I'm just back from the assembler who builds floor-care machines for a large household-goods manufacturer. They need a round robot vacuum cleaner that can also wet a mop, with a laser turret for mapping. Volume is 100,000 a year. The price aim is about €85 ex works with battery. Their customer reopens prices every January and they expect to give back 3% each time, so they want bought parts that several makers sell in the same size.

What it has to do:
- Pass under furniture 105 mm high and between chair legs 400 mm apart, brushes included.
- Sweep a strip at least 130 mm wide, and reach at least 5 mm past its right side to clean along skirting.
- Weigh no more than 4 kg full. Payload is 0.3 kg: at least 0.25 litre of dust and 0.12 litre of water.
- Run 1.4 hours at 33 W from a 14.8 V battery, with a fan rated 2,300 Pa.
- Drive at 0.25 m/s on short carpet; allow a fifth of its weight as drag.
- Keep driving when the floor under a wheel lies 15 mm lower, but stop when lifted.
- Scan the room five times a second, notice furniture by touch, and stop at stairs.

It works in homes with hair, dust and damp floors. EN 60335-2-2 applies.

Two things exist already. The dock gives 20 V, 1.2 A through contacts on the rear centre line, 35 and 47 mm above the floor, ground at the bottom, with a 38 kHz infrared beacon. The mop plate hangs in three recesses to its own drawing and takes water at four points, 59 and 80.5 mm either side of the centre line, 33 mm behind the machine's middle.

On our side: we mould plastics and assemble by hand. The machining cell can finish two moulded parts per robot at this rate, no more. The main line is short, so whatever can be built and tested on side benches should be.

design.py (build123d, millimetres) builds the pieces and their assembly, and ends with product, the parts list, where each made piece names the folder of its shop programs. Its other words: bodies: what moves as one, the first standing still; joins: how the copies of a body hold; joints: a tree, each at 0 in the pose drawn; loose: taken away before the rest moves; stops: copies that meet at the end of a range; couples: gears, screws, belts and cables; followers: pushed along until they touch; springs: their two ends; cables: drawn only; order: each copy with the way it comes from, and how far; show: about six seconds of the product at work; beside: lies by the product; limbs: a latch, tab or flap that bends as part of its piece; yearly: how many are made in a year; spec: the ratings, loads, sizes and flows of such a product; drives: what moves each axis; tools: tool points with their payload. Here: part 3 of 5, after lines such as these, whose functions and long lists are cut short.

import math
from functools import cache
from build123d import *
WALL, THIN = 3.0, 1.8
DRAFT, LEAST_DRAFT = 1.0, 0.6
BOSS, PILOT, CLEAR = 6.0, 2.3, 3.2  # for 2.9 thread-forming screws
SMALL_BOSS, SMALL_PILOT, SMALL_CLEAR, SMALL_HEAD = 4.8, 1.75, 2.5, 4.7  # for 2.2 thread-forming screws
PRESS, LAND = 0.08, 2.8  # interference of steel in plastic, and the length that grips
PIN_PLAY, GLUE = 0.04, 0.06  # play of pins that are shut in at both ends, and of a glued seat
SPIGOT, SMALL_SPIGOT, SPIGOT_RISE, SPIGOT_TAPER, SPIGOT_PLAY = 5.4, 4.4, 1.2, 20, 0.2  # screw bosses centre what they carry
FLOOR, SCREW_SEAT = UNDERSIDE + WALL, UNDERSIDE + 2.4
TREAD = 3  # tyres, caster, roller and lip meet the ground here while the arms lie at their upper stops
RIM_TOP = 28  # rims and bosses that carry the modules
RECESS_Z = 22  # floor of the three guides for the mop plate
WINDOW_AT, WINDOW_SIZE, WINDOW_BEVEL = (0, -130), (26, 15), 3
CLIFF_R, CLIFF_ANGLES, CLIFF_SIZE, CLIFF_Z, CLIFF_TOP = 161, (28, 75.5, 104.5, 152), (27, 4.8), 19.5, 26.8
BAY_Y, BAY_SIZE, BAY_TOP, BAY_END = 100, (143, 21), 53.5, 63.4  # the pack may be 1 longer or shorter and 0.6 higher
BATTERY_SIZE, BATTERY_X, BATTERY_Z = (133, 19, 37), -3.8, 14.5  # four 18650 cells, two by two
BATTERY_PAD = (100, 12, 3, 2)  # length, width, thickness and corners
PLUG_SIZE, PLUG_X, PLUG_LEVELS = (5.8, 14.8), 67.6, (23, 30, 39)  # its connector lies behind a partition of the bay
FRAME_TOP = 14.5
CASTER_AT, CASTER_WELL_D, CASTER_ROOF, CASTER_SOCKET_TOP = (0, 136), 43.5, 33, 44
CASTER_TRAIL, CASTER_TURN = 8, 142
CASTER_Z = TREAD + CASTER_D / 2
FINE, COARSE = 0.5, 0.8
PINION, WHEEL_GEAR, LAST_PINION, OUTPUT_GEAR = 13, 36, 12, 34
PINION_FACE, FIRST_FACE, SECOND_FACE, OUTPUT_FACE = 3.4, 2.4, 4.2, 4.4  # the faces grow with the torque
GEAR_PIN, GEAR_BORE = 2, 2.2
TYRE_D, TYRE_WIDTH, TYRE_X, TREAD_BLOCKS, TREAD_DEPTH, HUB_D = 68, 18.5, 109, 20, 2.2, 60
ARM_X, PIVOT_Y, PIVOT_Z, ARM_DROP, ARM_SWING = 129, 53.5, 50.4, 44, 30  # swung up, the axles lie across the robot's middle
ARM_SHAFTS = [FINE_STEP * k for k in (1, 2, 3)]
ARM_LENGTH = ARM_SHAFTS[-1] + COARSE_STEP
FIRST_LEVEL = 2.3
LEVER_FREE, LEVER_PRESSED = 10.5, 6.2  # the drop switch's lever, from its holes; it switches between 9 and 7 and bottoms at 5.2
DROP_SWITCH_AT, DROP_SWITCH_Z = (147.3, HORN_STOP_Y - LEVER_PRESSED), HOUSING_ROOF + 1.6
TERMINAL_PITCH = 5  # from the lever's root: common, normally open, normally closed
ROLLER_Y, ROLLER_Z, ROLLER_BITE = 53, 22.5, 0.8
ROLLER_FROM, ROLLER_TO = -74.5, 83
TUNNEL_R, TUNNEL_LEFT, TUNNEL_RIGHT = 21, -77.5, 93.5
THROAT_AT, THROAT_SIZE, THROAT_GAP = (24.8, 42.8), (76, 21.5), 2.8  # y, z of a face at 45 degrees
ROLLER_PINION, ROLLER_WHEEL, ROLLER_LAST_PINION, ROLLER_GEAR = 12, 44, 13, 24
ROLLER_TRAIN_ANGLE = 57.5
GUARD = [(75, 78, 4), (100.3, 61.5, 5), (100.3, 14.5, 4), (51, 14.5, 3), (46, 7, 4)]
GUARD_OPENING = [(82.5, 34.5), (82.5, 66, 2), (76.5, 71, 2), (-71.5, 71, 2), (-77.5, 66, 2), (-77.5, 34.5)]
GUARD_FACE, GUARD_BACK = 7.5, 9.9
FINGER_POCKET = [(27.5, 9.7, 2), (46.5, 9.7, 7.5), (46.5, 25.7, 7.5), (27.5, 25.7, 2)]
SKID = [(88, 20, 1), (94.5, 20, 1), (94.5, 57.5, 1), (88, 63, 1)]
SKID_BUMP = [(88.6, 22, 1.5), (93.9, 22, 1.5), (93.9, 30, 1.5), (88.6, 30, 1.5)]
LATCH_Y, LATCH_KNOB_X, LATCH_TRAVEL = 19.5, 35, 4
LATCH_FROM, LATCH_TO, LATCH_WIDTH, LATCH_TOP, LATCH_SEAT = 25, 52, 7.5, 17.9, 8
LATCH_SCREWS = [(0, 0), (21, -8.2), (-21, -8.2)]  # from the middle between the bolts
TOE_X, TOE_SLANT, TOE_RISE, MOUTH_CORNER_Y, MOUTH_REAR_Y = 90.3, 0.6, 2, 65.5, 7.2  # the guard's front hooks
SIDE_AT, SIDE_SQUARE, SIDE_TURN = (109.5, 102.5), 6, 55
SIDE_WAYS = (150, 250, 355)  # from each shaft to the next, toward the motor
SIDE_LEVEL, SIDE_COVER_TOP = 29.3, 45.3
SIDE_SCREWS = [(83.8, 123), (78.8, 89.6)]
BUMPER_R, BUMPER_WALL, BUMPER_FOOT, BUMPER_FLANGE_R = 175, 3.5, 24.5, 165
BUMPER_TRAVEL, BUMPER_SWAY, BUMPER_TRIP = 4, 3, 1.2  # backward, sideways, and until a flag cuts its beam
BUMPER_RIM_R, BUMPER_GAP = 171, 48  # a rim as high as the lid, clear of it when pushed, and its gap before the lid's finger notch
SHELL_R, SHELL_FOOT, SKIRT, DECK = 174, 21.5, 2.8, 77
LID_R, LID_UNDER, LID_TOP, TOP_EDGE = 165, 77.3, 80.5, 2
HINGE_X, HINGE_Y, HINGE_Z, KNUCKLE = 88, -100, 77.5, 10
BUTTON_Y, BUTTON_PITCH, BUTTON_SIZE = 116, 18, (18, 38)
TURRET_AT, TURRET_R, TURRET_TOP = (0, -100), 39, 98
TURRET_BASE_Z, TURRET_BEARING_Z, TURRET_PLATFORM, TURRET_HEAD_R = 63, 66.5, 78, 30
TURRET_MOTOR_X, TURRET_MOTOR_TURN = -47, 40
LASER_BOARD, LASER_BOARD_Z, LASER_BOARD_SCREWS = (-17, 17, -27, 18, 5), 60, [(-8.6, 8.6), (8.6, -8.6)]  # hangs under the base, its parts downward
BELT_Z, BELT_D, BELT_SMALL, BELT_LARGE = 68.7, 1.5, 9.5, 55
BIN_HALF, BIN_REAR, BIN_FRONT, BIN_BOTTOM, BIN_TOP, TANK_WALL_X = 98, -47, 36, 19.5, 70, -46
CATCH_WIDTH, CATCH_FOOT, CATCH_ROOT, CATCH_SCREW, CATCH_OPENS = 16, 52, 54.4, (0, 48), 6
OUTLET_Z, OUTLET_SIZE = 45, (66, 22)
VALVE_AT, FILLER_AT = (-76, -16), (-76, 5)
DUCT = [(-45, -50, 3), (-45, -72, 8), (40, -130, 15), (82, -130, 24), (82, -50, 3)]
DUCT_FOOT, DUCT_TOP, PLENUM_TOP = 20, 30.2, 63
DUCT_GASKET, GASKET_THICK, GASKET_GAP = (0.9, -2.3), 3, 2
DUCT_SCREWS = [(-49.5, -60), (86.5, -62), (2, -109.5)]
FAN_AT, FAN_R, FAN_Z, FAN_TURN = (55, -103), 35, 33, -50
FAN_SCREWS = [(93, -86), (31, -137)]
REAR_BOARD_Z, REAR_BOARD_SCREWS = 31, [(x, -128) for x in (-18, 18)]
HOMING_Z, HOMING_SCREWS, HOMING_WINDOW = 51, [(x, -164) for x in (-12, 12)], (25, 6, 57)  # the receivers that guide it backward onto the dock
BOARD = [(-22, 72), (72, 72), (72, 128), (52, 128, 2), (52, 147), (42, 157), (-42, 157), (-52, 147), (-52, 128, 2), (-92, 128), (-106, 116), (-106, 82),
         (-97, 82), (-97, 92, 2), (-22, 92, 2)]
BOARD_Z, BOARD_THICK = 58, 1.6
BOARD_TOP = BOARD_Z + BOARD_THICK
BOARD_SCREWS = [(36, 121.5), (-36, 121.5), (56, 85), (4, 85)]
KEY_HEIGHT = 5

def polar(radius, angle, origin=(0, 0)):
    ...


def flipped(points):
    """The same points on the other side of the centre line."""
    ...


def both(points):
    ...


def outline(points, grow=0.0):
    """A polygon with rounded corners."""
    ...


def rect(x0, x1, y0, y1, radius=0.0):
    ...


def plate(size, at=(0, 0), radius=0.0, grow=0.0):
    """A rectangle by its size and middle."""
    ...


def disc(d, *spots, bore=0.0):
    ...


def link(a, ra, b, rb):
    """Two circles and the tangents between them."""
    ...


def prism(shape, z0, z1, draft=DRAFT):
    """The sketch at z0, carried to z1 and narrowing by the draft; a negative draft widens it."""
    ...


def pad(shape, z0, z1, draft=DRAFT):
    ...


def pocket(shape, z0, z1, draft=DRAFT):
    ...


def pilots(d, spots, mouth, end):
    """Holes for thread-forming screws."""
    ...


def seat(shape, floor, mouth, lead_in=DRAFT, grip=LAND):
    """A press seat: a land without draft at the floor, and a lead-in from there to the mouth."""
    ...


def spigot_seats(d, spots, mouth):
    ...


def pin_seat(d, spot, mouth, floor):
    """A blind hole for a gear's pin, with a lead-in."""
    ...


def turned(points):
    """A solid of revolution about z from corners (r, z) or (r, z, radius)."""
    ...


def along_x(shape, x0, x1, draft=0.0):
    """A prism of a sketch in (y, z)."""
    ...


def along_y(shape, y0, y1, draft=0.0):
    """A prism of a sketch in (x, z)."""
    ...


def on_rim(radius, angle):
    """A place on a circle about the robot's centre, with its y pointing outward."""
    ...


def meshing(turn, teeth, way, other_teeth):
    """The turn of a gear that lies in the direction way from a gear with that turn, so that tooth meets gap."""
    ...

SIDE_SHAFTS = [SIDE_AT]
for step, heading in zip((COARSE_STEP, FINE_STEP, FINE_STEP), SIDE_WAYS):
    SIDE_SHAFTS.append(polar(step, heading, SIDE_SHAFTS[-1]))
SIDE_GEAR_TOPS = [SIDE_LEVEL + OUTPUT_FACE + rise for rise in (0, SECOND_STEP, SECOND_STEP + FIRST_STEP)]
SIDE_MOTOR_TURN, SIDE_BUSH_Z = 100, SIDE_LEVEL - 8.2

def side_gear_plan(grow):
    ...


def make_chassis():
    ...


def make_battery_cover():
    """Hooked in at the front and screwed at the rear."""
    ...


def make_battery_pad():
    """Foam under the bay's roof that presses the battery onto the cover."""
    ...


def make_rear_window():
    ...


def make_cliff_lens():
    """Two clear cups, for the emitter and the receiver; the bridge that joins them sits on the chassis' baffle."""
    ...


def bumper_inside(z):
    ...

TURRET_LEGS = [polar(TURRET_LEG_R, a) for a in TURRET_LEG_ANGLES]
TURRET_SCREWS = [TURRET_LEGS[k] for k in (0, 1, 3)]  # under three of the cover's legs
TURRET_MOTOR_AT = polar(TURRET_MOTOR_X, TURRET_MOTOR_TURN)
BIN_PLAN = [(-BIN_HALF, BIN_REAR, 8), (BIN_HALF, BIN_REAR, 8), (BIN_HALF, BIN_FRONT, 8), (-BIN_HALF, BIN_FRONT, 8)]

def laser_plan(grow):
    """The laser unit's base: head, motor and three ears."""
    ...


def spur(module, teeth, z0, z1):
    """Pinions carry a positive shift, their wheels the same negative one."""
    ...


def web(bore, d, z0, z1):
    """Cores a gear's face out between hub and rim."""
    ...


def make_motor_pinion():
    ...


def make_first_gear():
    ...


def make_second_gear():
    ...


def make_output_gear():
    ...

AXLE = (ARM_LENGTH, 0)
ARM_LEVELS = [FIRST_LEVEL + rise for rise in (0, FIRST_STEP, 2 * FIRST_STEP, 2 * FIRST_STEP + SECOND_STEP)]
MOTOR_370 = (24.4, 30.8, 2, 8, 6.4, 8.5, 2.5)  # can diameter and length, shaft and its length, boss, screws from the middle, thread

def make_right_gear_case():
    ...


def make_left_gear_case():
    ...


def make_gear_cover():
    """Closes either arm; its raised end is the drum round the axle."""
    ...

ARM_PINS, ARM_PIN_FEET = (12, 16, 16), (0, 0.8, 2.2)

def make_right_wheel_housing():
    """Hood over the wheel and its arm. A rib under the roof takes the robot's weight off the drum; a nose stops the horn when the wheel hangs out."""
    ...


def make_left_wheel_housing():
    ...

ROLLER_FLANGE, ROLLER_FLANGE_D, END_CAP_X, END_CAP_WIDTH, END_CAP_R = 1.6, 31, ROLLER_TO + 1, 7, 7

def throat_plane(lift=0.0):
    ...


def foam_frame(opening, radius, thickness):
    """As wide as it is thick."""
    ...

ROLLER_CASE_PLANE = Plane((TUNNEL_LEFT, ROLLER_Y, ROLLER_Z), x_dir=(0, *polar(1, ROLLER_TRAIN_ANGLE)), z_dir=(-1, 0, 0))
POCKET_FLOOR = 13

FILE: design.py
@cache
def make_guard():
    front = lambda z: (MOUTH_CORNER_Y - 0.1 + (z - FLOOR) * TOE_SLANT, z)
    toe = [(front(GUARD_BACK)[0] - 3, GUARD_BACK - 0.5), front(GUARD_BACK - 0.5), front(FLOOR + TOE_RISE), (MOUTH_CORNER_Y - 1.6, FLOOR + TOE_RISE)]
    heel = [(MOUTH_REAR_Y + 0.1, GUARD_BACK - 0.3), (MOUTH_REAR_Y + 1.7, GUARD_BACK - 0.3), (MOUTH_REAR_Y + 1.7, GUARD_BACK + 1.6 / TOE_SLANT),
            (MOUTH_REAR_Y + 0.1, GUARD_BACK)]
    with BuildPart() as guard:
        pad(outline(both(GUARD)), GUARD_BACK, GUARD_FACE, 0)
        chamfer(guard.faces().sort_by(Axis.Z)[0].edges(), 1.4)
        pocket(outline(GUARD_OPENING), GUARD_BACK, GUARD_FACE - 1, -12)
        for side in (list, flipped):
            pad(outline(side(SKID)), GUARD_FACE + 0.2, GUARD_FACE - 0.7, 20)
            pad(outline(side(SKID_BUMP)), GUARD_FACE - 0.7, GUARD_FACE - 1.4, 50)
            pad(outline(side(FINGER_POCKET), 1.2), GUARD_BACK - 0.5, FRAME_TOP)
            pocket(outline(side(FINGER_POCKET)), GUARD_FACE, POCKET_FLOOR, 2)
        # the band along the rear of the opening that the lip stands on
        add(along_x(outline([(22, GUARD_FACE + 0.1), (30, GUARD_FACE - 1), (34, GUARD_FACE - 1), (34, GUARD_FACE + 0.1)]), GUARD_OPENING[-1][0],
                    GUARD_OPENING[0][0])
            - prism(outline(FINGER_POCKET) + outline(flipped(FINGER_POCKET)), 5, 9, 0))
        for s in (1, -1):
            pocket(rect(s * (LATCH_KNOB_X - 1.8 - LATCH_TRAVEL), s * (LATCH_KNOB_X + 1.6), LATCH_Y - 3.2, LATCH_Y + 3.2), POCKET_FLOOR - 1, FRAME_TOP + 1, 0)
            pad(rect(s * (LATCH_SEAT - 1.6), s * LATCH_SEAT, LATCH_Y - 3, LATCH_Y + 3), GUARD_BACK - 0.5, LATCH_TOP + 0.2, LEAST_DRAFT)  # spring seats
            pocket(outline([(s * 21, LATCH_Y), (s * 25.6, LATCH_Y - 2.7), (s * 25.6, LATCH_Y + 2.7)]), GUARD_FACE, GUARD_FACE + 0.4, 10)  # the way to push
            # slanted toes reach over the chassis' floor, and heels keep them there
            add(along_x(outline(toe), s * (TOE_X - 2.8), s * (TOE_X + 2.8)))
            add(along_x(outline(heel), s * (LATCH_KNOB_X - 4), s * (LATCH_KNOB_X + 2)))
        # walls meet the tunnel's foot and close the roller's chamber: toward the latches, round the gear case and beside the end cap
        foot, top, heel_y = GUARD_BACK - 0.5, FRAME_TOP - 0.15, LIP[0][0]
        pad(rect(-48.4, 48.4, heel_y - 2.1, heel_y - 0.1), foot, top)
        add(prism(rect(TUNNEL_LEFT - 2, TUNNEL_LEFT - 0.2, heel_y, 72.4), foot, top) - along_x(disc(25.6, (ROLLER_Y, ROLLER_Z)), -90, -70))
        for y0, y1 in ((heel_y, ROLLER_Y - END_CAP_R - 0.2), (ROLLER_Y + END_CAP_R + 1.2, MOUTH_CORNER_Y - 0.2)):
            pad(rect(END_CAP_X + 0.2, END_CAP_X + 2, y0, y1), foot, top)
        bosses = [(x, LATCH_Y + y) for x, y in LATCH_SCREWS]
        pad(disc(SMALL_BOSS, *bosses), GUARD_BACK - 0.5, LATCH_TOP + 0.2)
        pilots(SMALL_PILOT, bosses, LATCH_TOP + 0.2, GUARD_BACK)
    return guard.part


LIP = [(32.8, GUARD_BACK), (34.5, GUARD_BACK), (34.5, GUARD_FACE - 0.5), (40.4, TREAD - 0.6), (41, TREAD + 0.2), (36, 8.4), (33.6, FRAME_TOP - 0.2),
       (32.8, FRAME_TOP - 0.2)]  # its heel follows the blades up to the tunnel's wall
LIP_FROM, LIP_TO = GUARD_OPENING[-1][0] + 0.1, GUARD_OPENING[0][0] - 0.1


@cache
def make_guard_lip():
    with BuildPart() as lip:
        add(along_x(outline(LIP), LIP_FROM, LIP_TO))
    return lip.part


LATCH_AXIS_Z = (FRAME_TOP + LATCH_TOP) / 2 - 0.3


@cache
def make_latch():
    """A bolt with a finger knob; its tip is bevelled to snap over the chassis."""
    with BuildPart() as latch:
        add(along_y(outline([(LATCH_FROM, FRAME_TOP + 0.15), (LATCH_TO, FRAME_TOP + 0.15), (LATCH_TO, FRAME_TOP + 0.9), (LATCH_TO - 3.2, LATCH_TOP),
                             (LATCH_FROM, LATCH_TOP)]), -LATCH_WIDTH / 2, LATCH_WIDTH / 2))
        pad(plate((3.2, 6), (LATCH_KNOB_X, 0), 0.6), FRAME_TOP + 0.2, GUARD_FACE + 1.5)
        pad(rect(LATCH_FROM - 3, LATCH_FROM + 1, -1, 1), FRAME_TOP + 0.15, LATCH_AXIS_Z + 1, 0)  # carries the spring
    return latch.part


def latch_channel():
    return prism(plate((100, LATCH_WIDTH + 0.6)), FRAME_TOP, LATCH_TOP + 0.2)


@cache
def make_latch_cover():
    """Guides both bolts and keeps them in the guard."""
    with BuildPart() as cover:
        pad(rect(-45, 45, -5.6, 5.6, 1), FRAME_TOP, LATCH_TOP + 1.7)
        add(latch_channel(), mode=Mode.SUBTRACT)
        for x, y in LATCH_SCREWS[1:]:
            pad(rect(x - 4, x + 4, y - 2.6, -2, 1.5), LATCH_TOP + 0.2, LATCH_TOP + 1.7, 0)
        pocket(disc(SMALL_CLEAR, *LATCH_SCREWS), LATCH_TOP, LATCH_TOP + 3, 0)
    return cover.part


LATCH_SPRING = (4.4, 0.4, 9, 22)  # outside, wire, coils, free length


@cache
def make_latch_spring():
    with BuildPart() as spring:
        pad(disc(LATCH_SPRING[0], bore=LATCH_SPRING[0] - 2 * LATCH_SPRING[1]), 0, LATCH_FROM - LATCH_SEAT, 0)
    return spring.part


# ---------------------------------------------------------------- side brush and its drive

MOTOR_500 = (32, 19.5, 2, 9, 6.4, 8.5, 2)
SIDE_TIP, SIDE_SHOULDER = 12, 19.5
NOTCH_Z, NOTCH_DEPTH, NOTCH_R = 15.2, 0.5, 1.5  # the brush snaps into a notch on each side of the square


def notches(z):
    bar = along_y(disc(2 * NOTCH_R, (SIDE_SQUARE / 2 + NOTCH_R - NOTCH_DEPTH, z)), -SIDE_SQUARE / 2 - 0.5, SIDE_SQUARE / 2 + 0.5)
    return [bar.rotate(Axis.Z, 90 * k) for k in range(4)]


@cache
def make_side_drive():
    """Output gear, journal and the square that carries the brush, in one piece."""
    with BuildPart() as drive:
        spur(COARSE, OUTPUT_GEAR, SIDE_LEVEL, SIDE_LEVEL + OUTPUT_FACE)
        web(9, 20, SIDE_LEVEL + OUTPUT_FACE, SIDE_LEVEL + 2.2)
        pad(disc(7.9), SIDE_LEVEL, SIDE_SHOULDER, LEAST_DRAFT)
        pad(plate((SIDE_SQUARE, SIDE_SQUARE), (0, 0), 1), SIDE_SHOULDER, SIDE_TIP, LEAST_DRAFT)
        chamfer(drive.edges().group_by(Axis.Z)[0], 0.5)
        add(notches(NOTCH_Z), mode=Mode.SUBTRACT)
        pocket(disc(SMALL_PILOT), SIDE_TIP, SIDE_TIP + 6.5)
        pocket(disc(4), SIDE_LEVEL + OUTPUT_FACE, SIDE_SHOULDER + 2)
    return drive.part


SIDE_MOTOR_SCREWS = [polar(s * MOTOR_500[5], SIDE_MOTOR_TURN, SIDE_SHAFTS[3]) for s in (1, -1)]
SIDE_PIN_FOOT, SIDE_PIN, SIDE_EAR = SIDE_LEVEL - 5.3, 20, 2.8


@cache
def make_side_gear_cover():
    """Closes the side brush's gears and carries their motor."""
    inside = SIDE_COVER_TOP - THIN
    with BuildPart() as cover:
        pad(side_gear_plan(THIN), RIM_TOP, SIDE_COVER_TOP, LEAST_DRAFT)
        for spot, shaft in zip(SIDE_SCREWS, SIDE_SHAFTS[1:3]):
            pad(link(spot, 3.4, shaft, 5), RIM_TOP, RIM_TOP + SIDE_EAR, 0)
        pocket(side_gear_plan(0), RIM_TOP, inside, LEAST_DRAFT)
        for shaft, top in zip(SIDE_SHAFTS[1:3], SIDE_GEAR_TOPS[1:]):
            pad(disc(4.6, shaft), inside + 0.5, top + 0.2)
            pin_seat(GEAR_PIN, shaft, top + 0.2, SIDE_PIN_FOOT + SIDE_PIN + 0.15)
        pad(disc(3, polar(3.3, 20, SIDE_AT)), inside + 0.5, SIDE_GEAR_TOPS[0] + 0.2)  # keeps the output gear down
        pocket(disc(MOTOR_500[4] + 0.1, SIDE_SHAFTS[3]) + disc(2.2, *SIDE_MOTOR_SCREWS), inside - 1, SIDE_COVER_TOP + 1, 0)
        pocket(disc(SMALL_CLEAR, *SIDE_SCREWS), RIM_TOP - 1, RIM_TOP + 3, 0)
        spigot_seats(SMALL_SPIGOT, SIDE_SCREWS, RIM_TOP)
    return cover.part


BRUSH_HUB_R, BRUSH_ARM, BRUSH_REACH, BRUSH_LEVEL, BRUSH_SLOPE, TUFT_THICK = 11.5, 30, 75, 7, 10, 2.2  # the bristles bend on the ground and sweep 9 past the side


def brush_level(r):
    """How far the middle of an arm lies below the drive's shoulder."""
    return BRUSH_LEVEL + (r - BRUSH_HUB_R) * math.tan(math.radians(BRUSH_SLOPE))


def sloping(plan, thickness):
    slab = outline([(r, brush_level(r) + s * thickness / 2) for r, s in ((0, -1), (BRUSH_REACH + 5, -1), (BRUSH_REACH + 5, 1), (0, 1))])
    return prism(plan, -5, 30, 0) & along_y(slab, -10, 10)


@cache
def make_side_brush():
    """A hub that stretches over the square drive and snaps into its notches, with three arms that slope down to the ground."""
    socket = SIDE_SHOULDER - SIDE_TIP
    arm = sloping(outline([(9.5, -3), (BRUSH_ARM, -2.3, 1), (BRUSH_ARM, 2.3, 1), (9.5, 3)]), TUFT_THICK + 1.6) - make_bristle_tuft()
    with BuildPart() as brush:
        add(turned([(0, 0), (BRUSH_HUB_R - 0.3, 0), (BRUSH_HUB_R, BRUSH_LEVEL), (BRUSH_HUB_R - 0.3, socket + 2.2, 2.5), (0, socket + 2.2)]))
        with PolarLocations(0, 3):
            add(arm)
        pocket(disc(18, bore=12), 0, socket - 0.3)
        pocket(plate((SIDE_SQUARE - 0.3, SIDE_SQUARE - 0.3), (0, 0), 1), 0, socket, LEAST_DRAFT)
        add(notches(SIDE_SHOULDER - NOTCH_Z))
    return brush.part


@cache
def make_bristle_tuft():
    half = [(BRUSH_ARM - 8, 1.2), (BRUSH_ARM + 0.5, 1.2), (BRUSH_REACH, 3.5)]
    with BuildPart() as tuft:
        add(sloping(outline([*half, *[(x, -y) for x, y in reversed(half)]]), TUFT_THICK))
    return tuft.part


# ---------------------------------------------------------------- laser turret

MOTOR_300 = (24.4, 12.3, 2, 8, 6, 8.5, 2)

TURRET_BEARING = (25, 37, 7, 28.8)  # 6805: bore, outside, width, inner ring's outside
TURRET_MOTOR_SCREWS = [polar(s * MOTOR_300[5], TURRET_MOTOR_TURN + 90, TURRET_MOTOR_AT) for s in (1, -1)]
SPIGOT_TOP = TURRET_BEARING_Z + TURRET_BEARING[2] - 0.5
INDEX_R, COIL_LEAD_AT = 22.6, (7.4, 0)
INDEX_AT = polar(INDEX_R, -90)


@cache
def make_turret_base(stock=0.0):
    """The bearing's spigot is moulded with stock, and milled."""
    top = TURRET_BASE_Z + 2
    with BuildPart() as base:
        pad(laser_plan(0), TURRET_BASE_Z, top, 0)
        pad(disc(28), top, TURRET_BEARING_Z, 3)
        pad(disc(TURRET_BEARING[0] + PRESS + 2 * stock), TURRET_BEARING_Z, SPIGOT_TOP, DRAFT if stock else 0)
        chamfer(base.edges().group_by(Axis.Z)[-1], 0.4 + (stock and stock - 0.1))
        seat(disc(20.5 + GLUE), top, TURRET_PLATFORM)
        pocket(disc(4.4, COIL_LEAD_AT) + disc(MOTOR_300[4] + 0.1, TURRET_MOTOR_AT) + disc(2.2, *TURRET_MOTOR_SCREWS) + disc(CLEAR, *TURRET_SCREWS), 60,
               top + 1, 0)
        pocket(plate((6, 3.6), INDEX_AT, 0, 0.15), 60, top + 1, 0)
        pad(disc(SMALL_BOSS, *LASER_BOARD_SCREWS), TURRET_BASE_Z, LASER_BOARD_Z)
        pilots(SMALL_PILOT, LASER_BOARD_SCREWS, LASER_BOARD_Z, top + 0.6)
    return base.part


@cache
def make_laser_board():
    """Drives the sending coil and carries the index sensor and the unit's one socket; it is fitted turned over about x."""
    x0, x1, y0, y1, radius = LASER_BOARD
    with BuildPart() as board:
        pad(rect(x0, x1, -y1, -y0, radius), 0, BOARD_THICK, 0)
        pocket(disc(SMALL_CLEAR, *[(x, -y) for x, y in LASER_BOARD_SCREWS]), -1, 3, 0)
    return board.part


@cache
def make_turret_rotor(stock=0.0):
    """Platform of the range finder on a drum that the belt drives; the gaps in the inner ring give the angle. The bearing's seat is bored."""
    under = TURRET_PLATFORM - 2
    with BuildPart() as rotor:
        pad(disc(2 * TURRET_HEAD_R), under, TURRET_PLATFORM)
        pad(disc(BELT_LARGE - BELT_D + 0.15, bore=BELT_LARGE - BELT_D - 3.6), under, TURRET_BEARING_Z - 0.5, LEAST_DRAFT)
        pad(disc(TURRET_BEARING[1] + 3.6), under, TURRET_BEARING_Z, LEAST_DRAFT)
        pocket(disc(TURRET_BEARING[1] - PRESS - 2 * stock), TURRET_BEARING_Z + TURRET_BEARING[2], TURRET_BEARING_Z, -DRAFT if stock else 0)
        pocket(disc(TURRET_BEARING[1] + 0.6), TURRET_BEARING_Z, TURRET_BEARING_Z + 0.7, 45)
        pocket(disc(TURRET_BEARING[1] - 3), TURRET_BEARING_Z, under)
        for k in range(15):
            pad(Rot(0, 0, 24 * k) * plate((1, 2.4 if k == 0 else 4.4), (INDEX_R, 0)), under, 70.5, LEAST_DRAFT)
        pocket(disc(8) + disc(SMALL_CLEAR, *FINDER_SCREWS), 70, 80, 0)
        pad(disc(2 * TURRET_HEAD_R - 3.4, bore=2 * TURRET_HEAD_R - 6.2), TURRET_PLATFORM, TURRET_PLATFORM + 2, 0)
    return rotor.part


FINDER_SCREWS = [(s * 12.5, 0) for s in (1, -1)]
HOOD_TOP = TURRET_TOP - 3.4


def hood_window(reach=35):
    """For the laser and the lens."""
    return along_y(plate((34, 9), (0, TURRET_PLATFORM + 8.5), 3), 20, reach, -DRAFT)


@cache
def make_turret_hood():
    with BuildPart() as hood:
        pad(disc(2 * TURRET_HEAD_R), TURRET_PLATFORM, HOOD_TOP)
        fillet(hood.edges().group_by(Axis.Z)[-1], 1.5)
        pocket(disc(2 * TURRET_HEAD_R - 3.2), TURRET_PLATFORM, HOOD_TOP - 1.5, LEAST_DRAFT)
        add(hood_window(), mode=Mode.SUBTRACT)
    return hood.part


@cache
def make_turret_pulley():
    groove = (BELT_SMALL - BELT_D) / 2
    with BuildPart() as pulley:
        add(turned([(1 - PRESS / 2, -2.2), (5.4, -2.2), (5.4, -1.4), (groove, -0.6), (groove, 0.6), (5.4, 1.4), (5.4, 2.2), (1 - PRESS / 2, 2.2)]))
    return pulley.part


@cache
def make_turret_cover():
    """A cap on four legs, between which the laser looks out."""
    with BuildPart() as cover:
        add(turned([(0, TURRET_TOP), (TURRET_R - 0.1, TURRET_TOP, TOP_EDGE), (TURRET_R, 91.5), (TURRET_R - 1.8, 91.5), (TURRET_R - 1.9, TURRET_TOP - 2, 0.8),
                    (0, TURRET_TOP - 2)]))
        pad(disc(SMALL_BOSS - 0.1, *TURRET_LEGS), TURRET_TOP - 1.5, LID_TOP, LEAST_DRAFT)
        pilots(SMALL_PILOT, TURRET_LEGS, LID_TOP, LID_TOP + 7.5)
    return cover.part


# ---------------------------------------------------------------- bin with water tank, duct and board cover

BIN_WALL = 2.5
INLET_Y, FLAP_LAP, FLAP_THICK, FLAP_OPENS = (15.4, 27), 2, 0.8, 50
FLAP_PEGS, FLAP_PEG_D, FLAP_TOP = [(x, 30.2) for x in (-38, 0, 38)], 2.4, 60.5


def inlet_wall(y):
    """Height of the inner face of the bin's sloping wall."""
    return y + THROAT_AT[1] - THROAT_AT[0] + (THROAT_GAP + BIN_WALL) * math.sqrt(2)


def under_inlet_wall(sink=0.0):
    return throat_plane(THROAT_GAP + BIN_WALL - sink) * prism(plate((300, 200)), 0, -100, 0)


def bin_room(grow, top):
    """The bin's outside moved outward by grow: a tub whose front is cut back over the throat."""
    tub = prism(outline(BIN_PLAN, grow), BIN_TOP, BIN_BOTTOM - grow, LEAST_DRAFT)
    return tub - throat_plane(THROAT_GAP - grow) * prism(plate((300, 200)), 0, -60, 0) - prism(plate((300, 300)), top, 90, 0)


@cache
def make_bin():
    with BuildPart() as tub:
        add(bin_room(0, 80))
        add(bin_room(-BIN_WALL, 80) - prism(rect(TANK_WALL_X - 1.6, TANK_WALL_X + 1.6, -60, 60), BIN_BOTTOM, 80, LEAST_DRAFT), mode=Mode.SUBTRACT)
        pocket(rect(-THROAT_SIZE[0] / 2, THROAT_SIZE[0] / 2, *INLET_Y, 2), inlet_wall(INLET_Y[0]) - 5, inlet_wall(INLET_Y[1]) + 1)
        add(prism(disc(FLAP_PEG_D, *FLAP_PEGS), FLAP_TOP, BIN_BOTTOM, 0) - under_inlet_wall(1))
        pad(disc(FLAP_PEG_D, *FLAP_PEGS), FLAP_TOP, FLAP_TOP + 1.2, SPIGOT_TAPER)
        add(along_y(plate(OUTLET_SIZE, (0, OUTLET_Z), 4), BIN_REAR - 1, BIN_REAR + 4), mode=Mode.SUBTRACT)
        for s in (1, -1):  # rails that hold the filter over the outlet
            pad(rect(s * (FILTER_SIZE[0] / 2), s * (FILTER_SIZE[0] / 2 + 2), BIN_REAR + 1.5, FILTER_Y + FILTER_SIZE[1] / 2 + 1), BIN_BOTTOM + 1, BIN_TOP - 5,
                LEAST_DRAFT)
            pad(rect(s * (FILTER_SIZE[0] / 2 - 3), s * (FILTER_SIZE[0] / 2 + 2), FILTER_Y + FILTER_SIZE[1] / 2, FILTER_Y + FILTER_SIZE[1] / 2 + 2.2),
                BIN_BOTTOM + 1, BIN_TOP - 5, LEAST_DRAFT)
        lead_in = [(BIN_REAR - 1, BIN_BOTTOM - 1), (BIN_REAR + 3.5, BIN_BOTTOM - 1), (BIN_REAR - 1, BIN_BOTTOM + 5)]  # slides past the duct's seal
        add(along_x(outline(lead_in), -BIN_HALF, BIN_HALF), mode=Mode.SUBTRACT)
        pocket(disc(8 + GLUE, VALVE_AT), BIN_BOTTOM - 1, BIN_BOTTOM + 4, 0)
    return tub.part


@cache
def make_inlet_flap():
    """Stretched onto three pegs; the air lifts it, and it lies on the inlet again when the fan stops or the bin is taken out."""
    ends, half = (INLET_Y[0] - FLAP_LAP, FLAP_PEGS[0][1] + 2.7), THROAT_SIZE[0] / 2 + 3
    rise = FLAP_THICK * math.sqrt(2)
    with BuildPart() as flap:
        add(along_x(outline([*[(y, inlet_wall(y)) for y in ends], *[(y, inlet_wall(y) + rise) for y in reversed(ends)]]), -half, half))
        add(prism(disc(5.2, *FLAP_PEGS), inlet_wall(INLET_Y[1]), FLAP_TOP) - under_inlet_wall())
        pocket(disc(FLAP_PEG_D - 0.1, *FLAP_PEGS), BIN_BOTTOM, BIN_TOP, 0)
    return flap.part


FILTER_SIZE = (80, 12, 46)
FILTER_SEAL, FILTER_GAP = ((69.6, 35.6), 2, 5), 3.85
FILTER_Y, FILTER_Z = BIN_REAR + BIN_WALL + FILTER_GAP + FILTER_SIZE[1] / 2, BIN_BOTTOM + BIN_WALL
GRIPS = [(x, 17.5) for x in (-22, 22)]
BIN_DECK = BIN_TOP + BIN_WALL
DUST_AT, DUST_SIZE, DUST_LID_Z = (23.5, -22.8), (129, 41.6), BIN_DECK + GASKET_GAP
DUST_SEAL = (DUST_SIZE, 1, GASKET_THICK)
TONGUE_Y, TONGUE_WIDTH, TONGUE_CATCH, BARB = -15, 10, BIN_TOP - 3, 0.8


@cache
def make_bin_top():
    """Welded on all round and along the partition, which seals the tank; two wells give the fingers a grip."""
    chambers = lambda grow: outline(BIN_PLAN, grow - BIN_WALL) - rect(TANK_WALL_X - 1.05 + grow, TANK_WALL_X + 1.05 - grow, -60, 60)
    with BuildPart() as top:
        pad(outline(BIN_PLAN), BIN_TOP, BIN_DECK, 0)
        pad(chambers(-0.15) - chambers(-1.5) - rect(TANK_WALL_X, BIN_HALF, -60, 2), BIN_TOP, BIN_TOP - 3, 0)  # locating lips
        for spot in GRIPS:
            pad(plate((28, 26), spot, 8), BIN_TOP, BIN_TOP - 12, 3)
            pocket(plate((24, 22), spot, 6), BIN_DECK, BIN_TOP - 10, 3)
        for s in (1, -1):  # for the dust lid's barbs
            pad(plate((3.2, TONGUE_WIDTH + 4), (DUST_AT[0] + s * DUST_SIZE[0] / 2, TONGUE_Y)), BIN_TOP, TONGUE_CATCH, 0)
        pocket(plate(DUST_SIZE, DUST_AT, DUST_SEAL[1]), BIN_DECK, TONGUE_CATCH - 1, LEAST_DRAFT)
        pocket(disc(12, FILLER_AT), BIN_TOP - 1, BIN_DECK + 1, 0)
    return top.part


def at_tongue(s, points):
    """A prism of corners that are given outward from one end of the dust opening."""
    edge = DUST_AT[0] + s * DUST_SIZE[0] / 2
    return along_y(outline([(edge + s * x, z) for x, z in points]), TONGUE_Y - TONGUE_WIDTH / 2, TONGUE_Y + TONGUE_WIDTH / 2)


@cache
def make_dust_lid():
    """Snaps in with two barbed tongues and squeezes its seal; dust and filter come out here."""
    barb = [(-0.1, TONGUE_CATCH), (BARB - 0.3, TONGUE_CATCH), (BARB - 0.1, TONGUE_CATCH - 0.3), (BARB - 0.1, TONGUE_CATCH - 1), (-0.5, TONGUE_CATCH - 3.5)]
    with BuildPart() as lid:
        pad(plate(DUST_SIZE, DUST_AT, 4, 3.3) + plate((14, 14), (GRIPS[1][0], 4), 3), DUST_LID_Z, DUST_LID_Z + 2, 0)  # its tab reaches over a well
        for s in (1, -1):
            add(at_tongue(s, [(-1.5, DUST_LID_Z + 0.5), (-0.1, DUST_LID_Z + 0.5), *barb, (-1.2, TONGUE_CATCH - 3.5)]))
            pad(plate((DUST_SIZE[0] - 10, 1.3), (DUST_AT[0], DUST_AT[1] + s * (DUST_SIZE[1] / 2 - 0.9))), DUST_LID_Z, BIN_TOP + 0.5)
        pad(plate((FILTER_SIZE[0] - 14, 1.4), (0, FILTER_Y)), DUST_LID_Z, FILTER_Z + FILTER_SIZE[2] + 0.2)  # keeps the filter down
    return lid.part


@cache
def make_dust_seal():
    """Foam frame under the dust lid."""
    return foam_frame(*DUST_SEAL)


@cache
def make_filter_seal():
    """Foam frame between the filter and the bin's outlet."""
    return foam_frame(*FILTER_SEAL)


CATCH_LEAF, CATCH_HOOK = (BIN_FRONT + 0.4, BIN_FRONT + 1.9), 1.5


def catch_hole(z0, z1):
    return prism(disc(CLEAR, CATCH_SCREW), z0, z1, 0)


@cache
def make_bin_catch():
    """A leaf with a hook that holds the bin down on its seals; a thumb slides it forward."""
    (rear, front), nose, hook, end = CATCH_LEAF, BIN_FRONT - CATCH_HOOK, BIN_DECK + 0.2, CATCH_SCREW[1] + 4
    profile = outline([(rear, CATCH_FOOT, 1.5), (end, CATCH_FOOT), (end, CATCH_ROOT), (front, CATCH_ROOT, 1), (front, DECK - 2.2, 0.8), (front + 3, DECK - 2.2),
                       (front + 3, DECK), (rear + 0.2, DECK), (nose, hook + 0.7), (nose, hook), (rear, hook)])
    with BuildPart() as catch:
        for s in (1, -1):
            add(along_x(profile, 0, s * CATCH_WIDTH / 2, LEAST_DRAFT))
        add(catch_hole(CATCH_FOOT - 1, CATCH_ROOT + 1), mode=Mode.SUBTRACT)
    return catch.part


@cache
def make_tank_plug():
    """Squeezed in the filler, with a bead behind it and a vent."""
    with BuildPart() as plug:
        add(turned([(0.65, 1.2), (9, 1.2), (9, 0), (6.3, 0), (6.3, -BIN_WALL), (6.7, -BIN_WALL - 0.4), (5.5, -5), (4.2, -5), (4.3, -0.3), (0.65, -0.3)]))
        pad(rect(7, 15, -3, 3, 2), 0, 1.2, 0)
    return plug.part


DUCT_MOUTH_Y = DUCT[0][1]


@cache
def make_duct():
    """Leads the air from the bin's outlet along the floor to the fan's inlet."""
    plenum = [(-41, DUCT_MOUTH_Y - 0.02, 3), (-41, -65.5, 3), (41, -65.5, 3), (41, DUCT_MOUTH_Y - 0.02, 3)]
    with BuildPart() as duct:
        pad(outline(DUCT), DUCT_FOOT, DUCT_TOP, LEAST_DRAFT)
        pad(outline(plenum), DUCT_FOOT, PLENUM_TOP - 1, LEAST_DRAFT)
        for spot in DUCT_SCREWS:
            pad(link(spot, 3.9, (spot[0] * 0.85 + 3, spot[1] * 0.85 - 12), 4), DUCT_FOOT, DUCT_FOOT + WALL, 0)
        pocket(outline(DUCT, -2), DUCT_FOOT, DUCT_TOP - 2, LEAST_DRAFT)
        pocket(outline(plenum, -2), DUCT_FOOT, PLENUM_TOP - 3, LEAST_DRAFT)
        pocket(disc(FAN_SEAL[1], FAN_AT), DUCT_TOP - 3, DUCT_TOP + 1, 0)
        pocket(disc(CLEAR, *DUCT_SCREWS), DUCT_FOOT - 1, DUCT_FOOT + 3, 0)
        spigot_seats(SPIGOT, DUCT_SCREWS, DUCT_FOOT)
        add(along_y(plate(OUTLET_SIZE, (0, OUTLET_Z), 4), DUCT_MOUTH_Y + 1, DUCT_MOUTH_Y - 4), mode=Mode.SUBTRACT)
    return duct.part


DUCT_SEAL, FAN_SEAL = (OUTLET_SIZE, 4, 5), (40.2, 32, 4)


@cache
def make_duct_seal():
    """Foam frame between the bin's outlet and the duct."""
    return foam_frame(*DUCT_SEAL)


@cache
def make_duct_gasket():
    """Foam between the duct and its rim on the chassis."""
    with BuildPart() as gasket:
        pad(outline(DUCT, DUCT_GASKET[0]) - outline(DUCT, DUCT_GASKET[1]), 0, GASKET_THICK, 0)
    return gasket.part


@cache
def make_fan_seal():
    with BuildPart() as seal:
        pad(disc(FAN_SEAL[0], bore=FAN_SEAL[1]), 0, FAN_SEAL[2], 0)
    return seal.part


COVER_TOP, COVER_SKIRT = 71, 4  # the skirt ends above the sockets


@cache
def make_board_cover():
    plan = [(-20, 72, 3), (72, 72, 5), (72, 127, 5), (51, 127, 3), (51, 146, 5), (-51, 146, 5), (-51, 127, 3), (-88, 127, 5), (-105, 112, 5), (-105, 92, 3),
            (-20, 92, 3)]
    with BuildPart() as cover:
        pad(outline(plan), COVER_TOP - COVER_SKIRT, COVER_TOP)
        pocket(outline(plan, -THIN), COVER_TOP - COVER_SKIRT, COVER_TOP - THIN)
        pad(disc(9, *BOARD_SCREWS), COVER_TOP - 0.5, BOARD_TOP)
        pocket(disc(6.4, *BOARD_SCREWS), COVER_TOP + 1, BOARD_TOP + 1.5)
        pocket(disc(CLEAR, *BOARD_SCREWS), BOARD_TOP - 1, BOARD_TOP + 2, 0)
        pocket(rect(-30.6, 30.6, BUTTON_Y - 20, BUTTON_Y + 25, 2), COVER_TOP - 3, COVER_TOP + 1, 0)
    return cover.part


@cache
def make_main_board():
    with BuildPart() as board:
        pad(outline(BOARD), 0, BOARD_THICK, 0)
        pocket(disc(3.2, *BOARD_SCREWS), -1, 3, 0)
    return board.part


# ---------------------------------------------------------------- bought parts

def screw(d, length, head, head_height):
    """A pan head screw with a cross recess; the head bears on z = 0."""
    with BuildPart() as part:
        add(turned([(0, head_height), (head / 2, head_height, head_height / 2), (head / 2, 0), (d / 2, 0), (d / 2, 0.5 * d - length), (0.25 * d, -length),
                    (0, -length)]))
        pocket(plate((0.55 * head, 0.12 * head)) + plate((0.12 * head, 0.55 * head)), head_height, 0.45 * head_height, 0)
    return part.part


def ring(bore, d, length):
    with BuildPart() as part:
        pad(disc(d, bore=bore), 0, length, 0)
    return part.part


def pin(d, length):
    with BuildPart() as part:
        pad(disc(d), 0, length, 0)
        chamfer(part.edges().filter_by(GeomType.CIRCLE), d / 10)
    return part.part


def bearing_rings(bore, d, width, inner):
    """The balls and shields count to the outer ring, and stand back from its faces."""
    with BuildPart() as outer:
        pad(disc(d, bore=d - 0.3 * (d - bore)), 0, width, 0)
        pad(disc(d, bore=inner + 0.1), 0.3, width - 0.3, 0)
    return ring(bore, inner, width), outer.part


TERMINALS = 0.38  # from the axis, in diameters of the can


def can_motor(d, length, shaft, shaft_length, boss, screws, thread, boss_height=1.2, tabs=2.5):
    """A brushed motor's can; its face lies on z = 0."""
    with BuildPart() as motor:
        pad(disc(d), 0, 2.5 - length, 0)
        fillet(motor.faces().sort_by(Axis.Z)[-1].edges(), 0.9)
        pad(disc(d - 1), 2.5 - length, -length, 0)
        pad(disc(boss), 0, boss_height, 0)
        pad(plate((0.4, 2.4), (TERMINALS * d, 0)) + plate((0.4, 2.4), (-TERMINALS * d, 0)), -length, -length - tabs, 0)  # terminals
        pocket(disc(shaft + 0.05), 3, -length - 1, 0)
        pocket(disc(thread, (0, screws), (0, -screws)), 0, -3, 0)
    return motor.part


def motor_shaft(d, length, shaft, shaft_length, *_, tail=0.0):
    with BuildPart() as part:
        pad(disc(shaft), -length - tail, shaft_length, 0)
        chamfer(part.edges().group_by(Axis.Z)[-1], 0.2)
    return part.part


@cache
def make_encoder_board():
    """Hall board that is soldered on the wheel motor's terminals, with its socket."""
    with BuildPart() as board:
        pad(disc(23.4, bore=4) - plate((0.5, 2.5), (TERMINALS * MOTOR_370[0], 0)) - plate((0.5, 2.5), (-TERMINALS * MOTOR_370[0], 0)), 0, -1.2, 0)
        pad(plate((4, 3), (0, 8.6)) + plate((9, 3.6), (0, -8.8)), -1.2, -3.6, 0)
    return board.part


FAN_HEIGHT, FAN_OUTLET = 21, (40, 22)
EXHAUST_SLEEVE = ((FAN_OUTLET[1] - 0.4, FAN_HEIGHT - 0.4), 0.6, 5)


def volute_plan(grow):
    return disc(2 * (FAN_R + grow)) + rect(-FAN_R + 1 - grow, -FAN_R + 1 + FAN_OUTLET[1] + grow, -FAN_OUTLET[0], 0)


FAN_PLACE = Pos(*FAN_AT, FAN_Z) * Rot(0, 0, 90 + FAN_TURN)


@cache
def make_fan_housing():
    """Blower with its motor plate and driver board on top; the inlet is underneath."""
    ears = [tuple((FAN_PLACE.inverse() * Pos(*spot, FAN_Z)).position)[:2] for spot in FAN_SCREWS]
    with BuildPart() as fan:
        pad(volute_plan(0), 0, FAN_HEIGHT, 0)
        for ear in ears:
            pad(link(ear, 3.5, (0, 0), 12), 0, WALL, 0)
        pocket(volute_plan(-1.6), 1.6, FAN_HEIGHT - 1.6, 0)
        pocket(disc(30) + disc(CLEAR, *ears), -1, 3, 0)
        pad(disc(26), FAN_HEIGHT - 1.6, FAN_HEIGHT - 6, 0)  # stator
        pad(plate((28, 28), (0, 0), 3), FAN_HEIGHT, FAN_HEIGHT + 1.6, 0)
        pad(outline([(*polar(21, a), 3) for a in (30, 150, 270)]), FAN_HEIGHT + 1.6, FAN_HEIGHT + 3, 0)
        pad(disc(7) + plate((11, 5), (0, 12)), FAN_HEIGHT + 1.6, FAN_HEIGHT + 6, 0)
        pocket(disc(3.05), 0, FAN_HEIGHT + 4, 0)
    return fan.part


@cache
def make_fan_impeller():
    with BuildPart() as impeller:
        pad(disc(56), 12.5, 13.7, 0)
        pad(disc(56, bore=30), 2.4, 3.4, 0)
        for k in range(9):
            pad(Rot(0, 0, 40 * k) * link((13, 0), 0.5, polar(27.2, 48), 0.5), 3.4, 12.5, 0)
        pad(disc(12), 8, 14.6, 0)
        pad(disc(3), 14, FAN_HEIGHT + 3.5, 0)
    return impeller.part


@cache
def make_exhaust_sleeve():
    """Foam collar that quiets the blower's outlet; from there the air spreads to all the slots of the rear wall."""
    return foam_frame(*EXHAUST_SLEEVE)


@cache
def make_pump():
    with BuildPart() as pump:
        add(along_y(disc(21, (0, 12)), -27, 4))
        pad(rect(-12, 12, 0, 22, 4), 0, 23.6, 0)
        pad(rect(-20, 20, -4, 4, 3.5), 0, WALL, 0)
        add(along_y(disc(3, (-5, 8), (5, 8)), 22, 27))
        pocket(disc(CLEAR, (-16, 0), (16, 0)), -1, 3, 0)
    return pump.part


@cache
def make_battery():
    with BuildPart() as battery:
        add(along_x(plate(BATTERY_SIZE[1:], (0, BATTERY_SIZE[2] / 2), 9), -BATTERY_SIZE[0] / 2, BATTERY_SIZE[0] / 2))
    return battery.part


PLUG_NOSE = (3.8, 12.4)


@cache
def make_battery_plug():
    with BuildPart() as plug:
        pad(plate(PLUG_SIZE, (0, 0), 0.5), *PLUG_LEVELS[:2], 0)
        pad(plate(PLUG_NOSE, (0, 0), 0.5), PLUG_LEVELS[1], PLUG_LEVELS[1] + 5, 0)
    return plug.part


@cache
def make_battery_socket():
    with BuildPart() as socket:
        pad(plate(PLUG_SIZE, (0, 0), 0.5), *PLUG_LEVELS[1:], 0)
        pocket(plate(PLUG_NOSE, (0, 0), 0.5, -PRESS / 4), PLUG_LEVELS[1], PLUG_LEVELS[1] + 5.5, 0)
    return socket.part


@cache
def make_range_finder():
    """Laser and line camera on their board, looking along +y."""
    with BuildPart() as finder:
        pad(rect(-19, 19, -17, 8, 3), 0, 6.5, 0)
        pad(rect(-16, 16, -8, 14, 1), 2.5, 14, 0)
        add(along_y(disc(8, (-9, 8.5)) + disc(6, (10, 8.5)), 13, 21))
        pocket(disc(SMALL_PILOT, *FINDER_SCREWS), -1, 6, 0)
    return finder.part


@cache
def make_turret_belt():
    lean = math.degrees(math.acos((BELT_LARGE - BELT_SMALL) / 2 / -TURRET_MOTOR_X))
    large = [polar(BELT_LARGE / 2, a) for a in (180 - lean, 0, 180 + lean)]
    small = [polar(BELT_SMALL / 2, a, (TURRET_MOTOR_X, 0)) for a in (180 + lean, 180, 180 - lean)]
    with BuildPart() as belt:
        with BuildLine() as middle:
            run = Line(small[2], large[0])
            ThreePointArc(*large)
            Line(large[2], small[0])
            ThreePointArc(*small)
        with BuildSketch(Plane(run @ 0, z_dir=run % 0)):
            Circle(BELT_D / 2)
        sweep(path=middle.wire())
    return belt.part


@cache
def make_speaker():
    with BuildPart() as speaker:
        add(turned([(0, -1.4), (12, 0), (14, 0), (14, -0.8), (11, -2.4), (6.75, -2.4), (6.75, -5), (0, -5)]))
    return speaker.part


def light_barrier(width, gap, height, floor):
    with BuildPart() as part:
        pad(plate((width, 4.5)), 0, height, 0)
        pocket(plate((gap, 6)), floor, height + 1, 0)
    return part.part


@cache
def make_index_sensor():
    """Forked light barrier that stands on the laser board and reaches through the turret's base."""
    with BuildPart() as part:
        pad(plate((6, 3.6)), LASER_BOARD_Z - TURRET_BASE_Z, 9.5, 0)
        pocket(plate((7, 2.2)), 6.5, 10, 0)
    return part.part


LEVER_ROOT, LEVER_TIP_X, LEVER_THICK = (5.6, 5.9), -8.3, 0.3  # the leaf reaches past the switch's end
LEVER_REACH = LEVER_ROOT[0] - LEVER_TIP_X
LEVER_SWING = round(math.degrees(math.asin((LEVER_FREE - LEVER_PRESSED) / LEVER_REACH)))


@cache
def make_drop_switch():
    with BuildPart() as switch:
        pad(rect(-6.4, 6.4, -1.5, 5, 0.6), 0, 5.8, 0)
        for z in (0.2, 4.9):  # the lever's cheeks
            pad(link(LEVER_ROOT, 0.8, (LEVER_ROOT[0] - 0.4, 4), 1.1), z, z + 0.7, 0)
        pocket(disc(0.8, LEVER_ROOT), -1, 7, 0)
        for x in (-TERMINAL_PITCH, 0, TERMINAL_PITCH):
            pad(plate((0.5, 3.5), (x, -3.2)), 2.3, 3.5, 0)
        pocket(disc(2, (-3.25, 0), (3.25, 0)), -1, 7, 0)
    return switch.part


@cache
def make_drop_switch_lever():
    """Pressed down by the arm's horn while the wheel hangs out."""
    with BuildPart() as lever:
        pad(rect(LEVER_TIP_X, LEVER_ROOT[0], LEVER_PRESSED - LEVER_THICK, LEVER_PRESSED), 1, 4.8, 0)
        pad(disc(0.7, LEVER_ROOT), 0.2, 5.6, 0)
    return lever.part


@cache
def make_cliff_sensor():
    """Infrared emitter and phototransistor on a strip of black board."""
    with BuildPart() as sensor:
        pad(plate((10.4, 2.4), (7.2, 0), 0.6) + plate((10.4, 2.4), (-7.2, 0), 0.6), -5, 0, 0)
        pad(plate((26, 4.4)), 0, 1, 0)
    return sensor.part


@cache
def make_wall_sensor():
    with BuildPart() as sensor:
        pad(rect(-3.5, 3.5, -10, 10, 1), 0, 9.5, 0)
        add(along_x(disc(5, (-4.5, 5), (4.5, 5)), 3, 7))
        pocket(disc(2, (0, -7), (0, 7)), -1, 5, 0)
    return sensor.part


@cache
def make_mop_sensor():
    """Small board that looks for the mop plate through the rear window."""
    with BuildPart() as sensor:
        pad(rect(-22, 22, -8, 9, 1.5), 0, 1.6, 0)
        pad(plate((9, 4), (0, -1)), 0, -3.5, 0)
        pad(plate((10, 5), (0, 5)), 1.6, 7, 0)
        pocket(disc(SMALL_CLEAR, (-18, 0), (18, 0)), -1, 3, 0)
    return sensor.part


@cache
def make_key_switch():
    with BuildPart() as switch:
        pad(plate((6, 6)), 0, 3.5, 0)
        pocket(disc(3.9), 1.4, 4, 0)
    return switch.part


@cache
def make_key_plunger():
    with BuildPart() as plunger:
        pad(disc(3.5), 2, KEY_HEIGHT, 0)
    return plunger.part


@cache
def make_dock_receiver():
    with BuildPart() as receiver:
        pad(plate((6, 4)), 0, 7.5, 0)
        add(along_y(disc(4, (0, 4.9)), 1, 3.6))
    return receiver.part


@cache
def make_homing_sensor():
    """Two receivers with a vane between them, looking along -y, and their socket."""
    with BuildPart() as sensor:
        pad(rect(-15, 15, -5.5, 5.5, 1.5), 0, 1.2, 0)
        for x in (-4.5, 4.5):
            add(Pos(x, -2.5, 1.2) * Rot(0, 0, 180) * make_dock_receiver())
        pad(rect(-0.5, 0.5, -6.5, 0), 0.5, 8.7, 0)
        pad(rect(-5, 5, 1, 5.5), 1.2, 6, 0)
        pocket(disc(SMALL_CLEAR, *[(x, 0) for x, _ in HOMING_SCREWS]), -1, 3, 0)
    return sensor.part


@cache
def make_tank_valve():
    """Check valve in the tank's floor; it opens in the socket."""
    with BuildPart() as valve:
        add(turned([(0.8, -3), (2, -3), (2, 0), (4, 0), (4, BIN_WALL), (5.5, BIN_WALL), (5.5, 4), (0.8, 4)]))
    return valve.part


@cache
def make_tank_socket():
    with BuildPart() as socket:
        add(turned([(0, -2.4), (4, -2.4), (4, 0), (5, 0), (5, 4.6), (2.03, 4.6), (2.03, 0.6), (0, 0.6)]))
        add(along_x(disc(3, (0, 2)), -4, -10))
        add(along_x(disc(1.4, (0, 1.6)), 0, -11), mode=Mode.SUBTRACT)
    return socket.part


@cache
def make_filter():
    """Pleated paper in a frame."""
    width, depth, height = FILTER_SIZE
    with BuildPart() as pleats:
        pad(plate((width, depth)), 0, height, 0)
        pocket(plate((width - 10, depth + 2)), 5, height - 5, 0)
        folds = [(2 - width / 2 + (width - 4) * k / 18, (depth / 2 - 2) * (-1) ** k) for k in range(19)]
        pad(outline([*[(x, y - 0.8) for x, y in folds], *[(x, y + 0.8) for x, y in reversed(folds)]]), 5, height - 5, 0)
    return pleats.part


@cache
def make_e_clip():
    with BuildPart() as clip:
        pad(disc(7, bore=3.2) - outline([(0, -1.35), (4, -1.9), (4, 1.9), (0, 1.35)]), 0, 0.6, 0)
    return clip.part



# on its back it rests on the turret's cover and on the bumper's rim, at both ends of the gap
TURRET_EDGE = (TURRET_AT[1] + TURRET_R - TOP_EDGE, TURRET_TOP - TOP_EDGE)
RIM_EDGE = (math.sqrt((bumper_inside(LID_TOP - TOP_EDGE) + BUMPER_WALL - TOP_EDGE)**2 - (BUMPER_GAP / 2)**2), LID_TOP - TOP_EDGE)
LEAN = math.atan2(TURRET_EDGE[1] - RIM_EDGE[1], RIM_EDGE[0] - TURRET_EDGE[0])
LIE = Pos(0, 0, TOP_EDGE + RIM_EDGE[1] * math.cos(LEAN) + RIM_EDGE[0] * math.sin(LEAN)) * Rot(-math.degrees(LEAN), 0, 0) * Rot(0, 180, 0)
OVER = Rot(180, 0, 0)
BRUSH_WAY = -60
BRUSH_LIES = Pos(60, -107, brush_level(BRUSH_REACH) + TUFT_THICK / 2) * Rot(0, 0, BRUSH_WAY + 180) * OVER


def at(x, y, z):
    return [round(v, 4) for v in (LIE * Pos(x, y, z)).position]


def way(x, y, z):
    return [round(v, 6) for v in ((LIE * Pos(x, y, z)).position - LIE.position).normalized()]


def facing(origin, z_dir, x_dir):
    return LIE * Plane(origin, x_dir=x_dir, z_dir=z_dir).location


def down(spots, z):
    """Places of screws that are driven from above; up: from below."""
    return [LIE * Pos(*spot, z) for spot in spots]


def up(spots, z):
    return [place * OVER for place in down(spots, z)]


SIDES = (1, -1)  # right, left
ARMS = [facing((s * ARM_X, PIVOT_Y, PIVOT_Z), (s, 0, 0), (0, *polar(1, 180 + ARM_DROP))) for s in SIDES]
ARM_TURNS = [0]
for small, large in ((PINION, WHEEL_GEAR),) * 3 + ((LAST_PINION, OUTPUT_GEAR),):
    ARM_TURNS.append(meshing(ARM_TURNS[-1], small, 0, large))
ARM_GEARS = [[arm * Pos(x, 0, z) * Rot(0, 0, turn) for x, z, turn in zip([*ARM_SHAFTS, ARM_LENGTH], ARM_LEVELS, ARM_TURNS[1:])] for arm in ARMS]
WHEELS = [arm * Pos(*AXLE, TYRE_X - ARM_X) for arm in ARMS]
DROP_SWITCHES = [LIE * Pos(*DROP_SWITCH_AT, DROP_SWITCH_Z), LIE * Pos(*flipped([DROP_SWITCH_AT])[0], DROP_SWITCH_Z + 5.8) * Rot(0, 180, 0)]
SIDE_TURNS = [SIDE_TURN]
for heading, large, small in zip(SIDE_WAYS, (OUTPUT_GEAR, WHEEL_GEAR, WHEEL_GEAR), (LAST_PINION, PINION, PINION)):
    SIDE_TURNS.append(meshing(SIDE_TURNS[-1], large, heading, small))
SIDE_GEARS = [LIE * Pos(*shaft, z) * Rot(0, 0, turn) * OVER
              for shaft, z, turn in zip(SIDE_SHAFTS[1:], [*SIDE_GEAR_TOPS[1:], SIDE_GEAR_TOPS[2] + 0.3], SIDE_TURNS[1:])]
SIDE_MOTOR = LIE * Pos(*SIDE_SHAFTS[3], SIDE_COVER_TOP) * Rot(0, 0, SIDE_MOTOR_TURN - 90) * OVER
ROLLER_CASE = LIE * ROLLER_CASE_PLANE.location
ROLLER = facing((ROLLER_FROM, ROLLER_Y, ROLLER_Z), (1, 0, 0), (0, 1, 0))
COUPLER = ROLLER_CASE * Rot(0, 0, ROLLER_TRAIN_ANGLE)  # its flats stand upright
BLADE_TURN = 15.5
IDLER_TURN = meshing(ROLLER_TRAIN_ANGLE, ROLLER_GEAR, 0, ROLLER_LAST_PINION)
END_CAP = facing((END_CAP_X, ROLLER_Y, ROLLER_Z), (1, 0, 0), (0, 1, 0))
CASTER = LIE * Pos(*CASTER_AT) * Rot(0, 0, CASTER_TURN)
CASTER_AXLE = CASTER * Pos(CASTER_TRAIL, 0, CASTER_Z) * Rot(90, 0, 0)
TURRET = LIE * Pos(*TURRET_AT)
LASER_BOARD_PLACE = TURRET * Pos(0, 0, LASER_BOARD_Z) * OVER
BELT_DRIVE = TURRET * Rot(0, 0, TURRET_MOTOR_TURN)
FAN = LIE * FAN_PLACE

CLIFFS = [LIE * on_rim(CLIFF_R, angle) for angle in CLIFF_ANGLES]
HINGE_PINS = [facing((s * HINGE_X - SIDE_PIN / 2, HINGE_Y, HINGE_Z), (1, 0, 0), (0, 1, 0)) for s in SIDES]
MAGNET_SEATS = (71.5, 74.9)

if __name__ == "__main__":
    large_screw, small_screw, long_screw = screw(2.9, 9.5, 5.5, 2.4), screw(2.2, 6.5, 4.2, 1.8), screw(2.2, 9.5, 4.2, 1.8)
    motor_screw, small_motor_screw = screw(2.5, 5, 5, 2.1), screw(2, 4, 4, 1.6)
    wheel_motor, wheel_motor_shaft = can_motor(*MOTOR_370), motor_shaft(*MOTOR_370, tail=5)
    encoder_magnet, axle_bush, lid_magnet = ring(2 - PRESS / 2, 12, 2), ring(5.03, 9, 5), pin(6, 3)
    short_pin, long_pin, dowel = pin(GEAR_PIN, ARM_PINS[0]), pin(GEAR_PIN, ARM_PINS[1]), pin(GEAR_PIN, SIDE_PIN)
    bump_sensor = light_barrier(16, 2 * BUMPER_SWAY + 4, 8, 2)
    turret_rings, drive_rings, end_rings = bearing_rings(*TURRET_BEARING), bearing_rings(6, 13, 5, 8.2), bearing_rings(3, 7, 3, 4.3)
    assembly = Compound(children=[
        LIE * make_chassis(),  # Chassis-1
        LIE * make_battery_cover(),  # Battery cover-1
        LIE * Pos(BATTERY_X, BAY_Y, BATTERY_Z) * make_battery(),  # Battery-1
        LIE * Pos(BATTERY_X, BAY_Y, BAY_TOP - BATTERY_PAD[2]) * make_battery_pad(),  # Battery pad-1
        LIE * Pos(PLUG_X, BAY_Y) * make_battery_plug(),  # Battery plug-1
        LIE * Pos(PLUG_X, BAY_Y) * make_battery_socket(),  # Battery socket-1
        LIE * Pos(0, HOMING_SCREWS[0][1], HOMING_Z) * make_homing_sensor(),  # Homing sensor-1
        LIE * Pos(*WINDOW_AT, RECESS_Z) * make_rear_window(),  # Rear window-1
        LIE * Pos(0, REAR_BOARD_SCREWS[0][1], REAR_BOARD_Z) * make_mop_sensor(),  # Mop sensor-1
        *[place * Pos(0, 0, CLIFF_Z) * make_cliff_lens() for place in CLIFFS],  # Cliff lens
        *[place * Pos(0, 0, CLIFF_TOP) * make_cliff_sensor() for place in CLIFFS],  # Cliff sensor

        LIE * make_right_wheel_housing(),  # Right wheel housing-1
        LIE * make_left_wheel_housing(),  # Left wheel housing-1
        ARMS[0] * make_right_gear_case(),  # Right gear case-1
        ARMS[1] * make_left_gear_case(),  # Left gear case-1
        *[arm * make_gear_cover() for arm in ARMS],  # Gear cover
        *[arm * wheel_motor for arm in ARMS],  # Wheel motor
        *[arm * wheel_motor_shaft for arm in ARMS],  # Wheel motor shaft
        *[arm * Pos(0, 0, -MOTOR_370[1]) * Rot(0, 0, turn) * make_encoder_board() for arm, turn in zip(ARMS, (0, 180))],  # Encoder board
        *[arm * Pos(0, 0, -MOTOR_370[1] - 4.2) * encoder_magnet for arm in ARMS],  # Encoder magnet
        *[place * make_motor_pinion() for place in (*[arm * Pos(0, 0, FIRST_LEVEL - 0.2) for arm in ARMS], SIDE_GEARS[2])],  # Motor pinion
        *[place * make_first_gear() for place in (*ARM_GEARS[0][:2], *ARM_GEARS[1][:2], SIDE_GEARS[1])],  # First gear
        *[place * make_second_gear() for place in (ARM_GEARS[0][2], ARM_GEARS[1][2], SIDE_GEARS[0])],  # Second gear
        *[gears[3] * make_output_gear() for gears in ARM_GEARS],  # Output gear
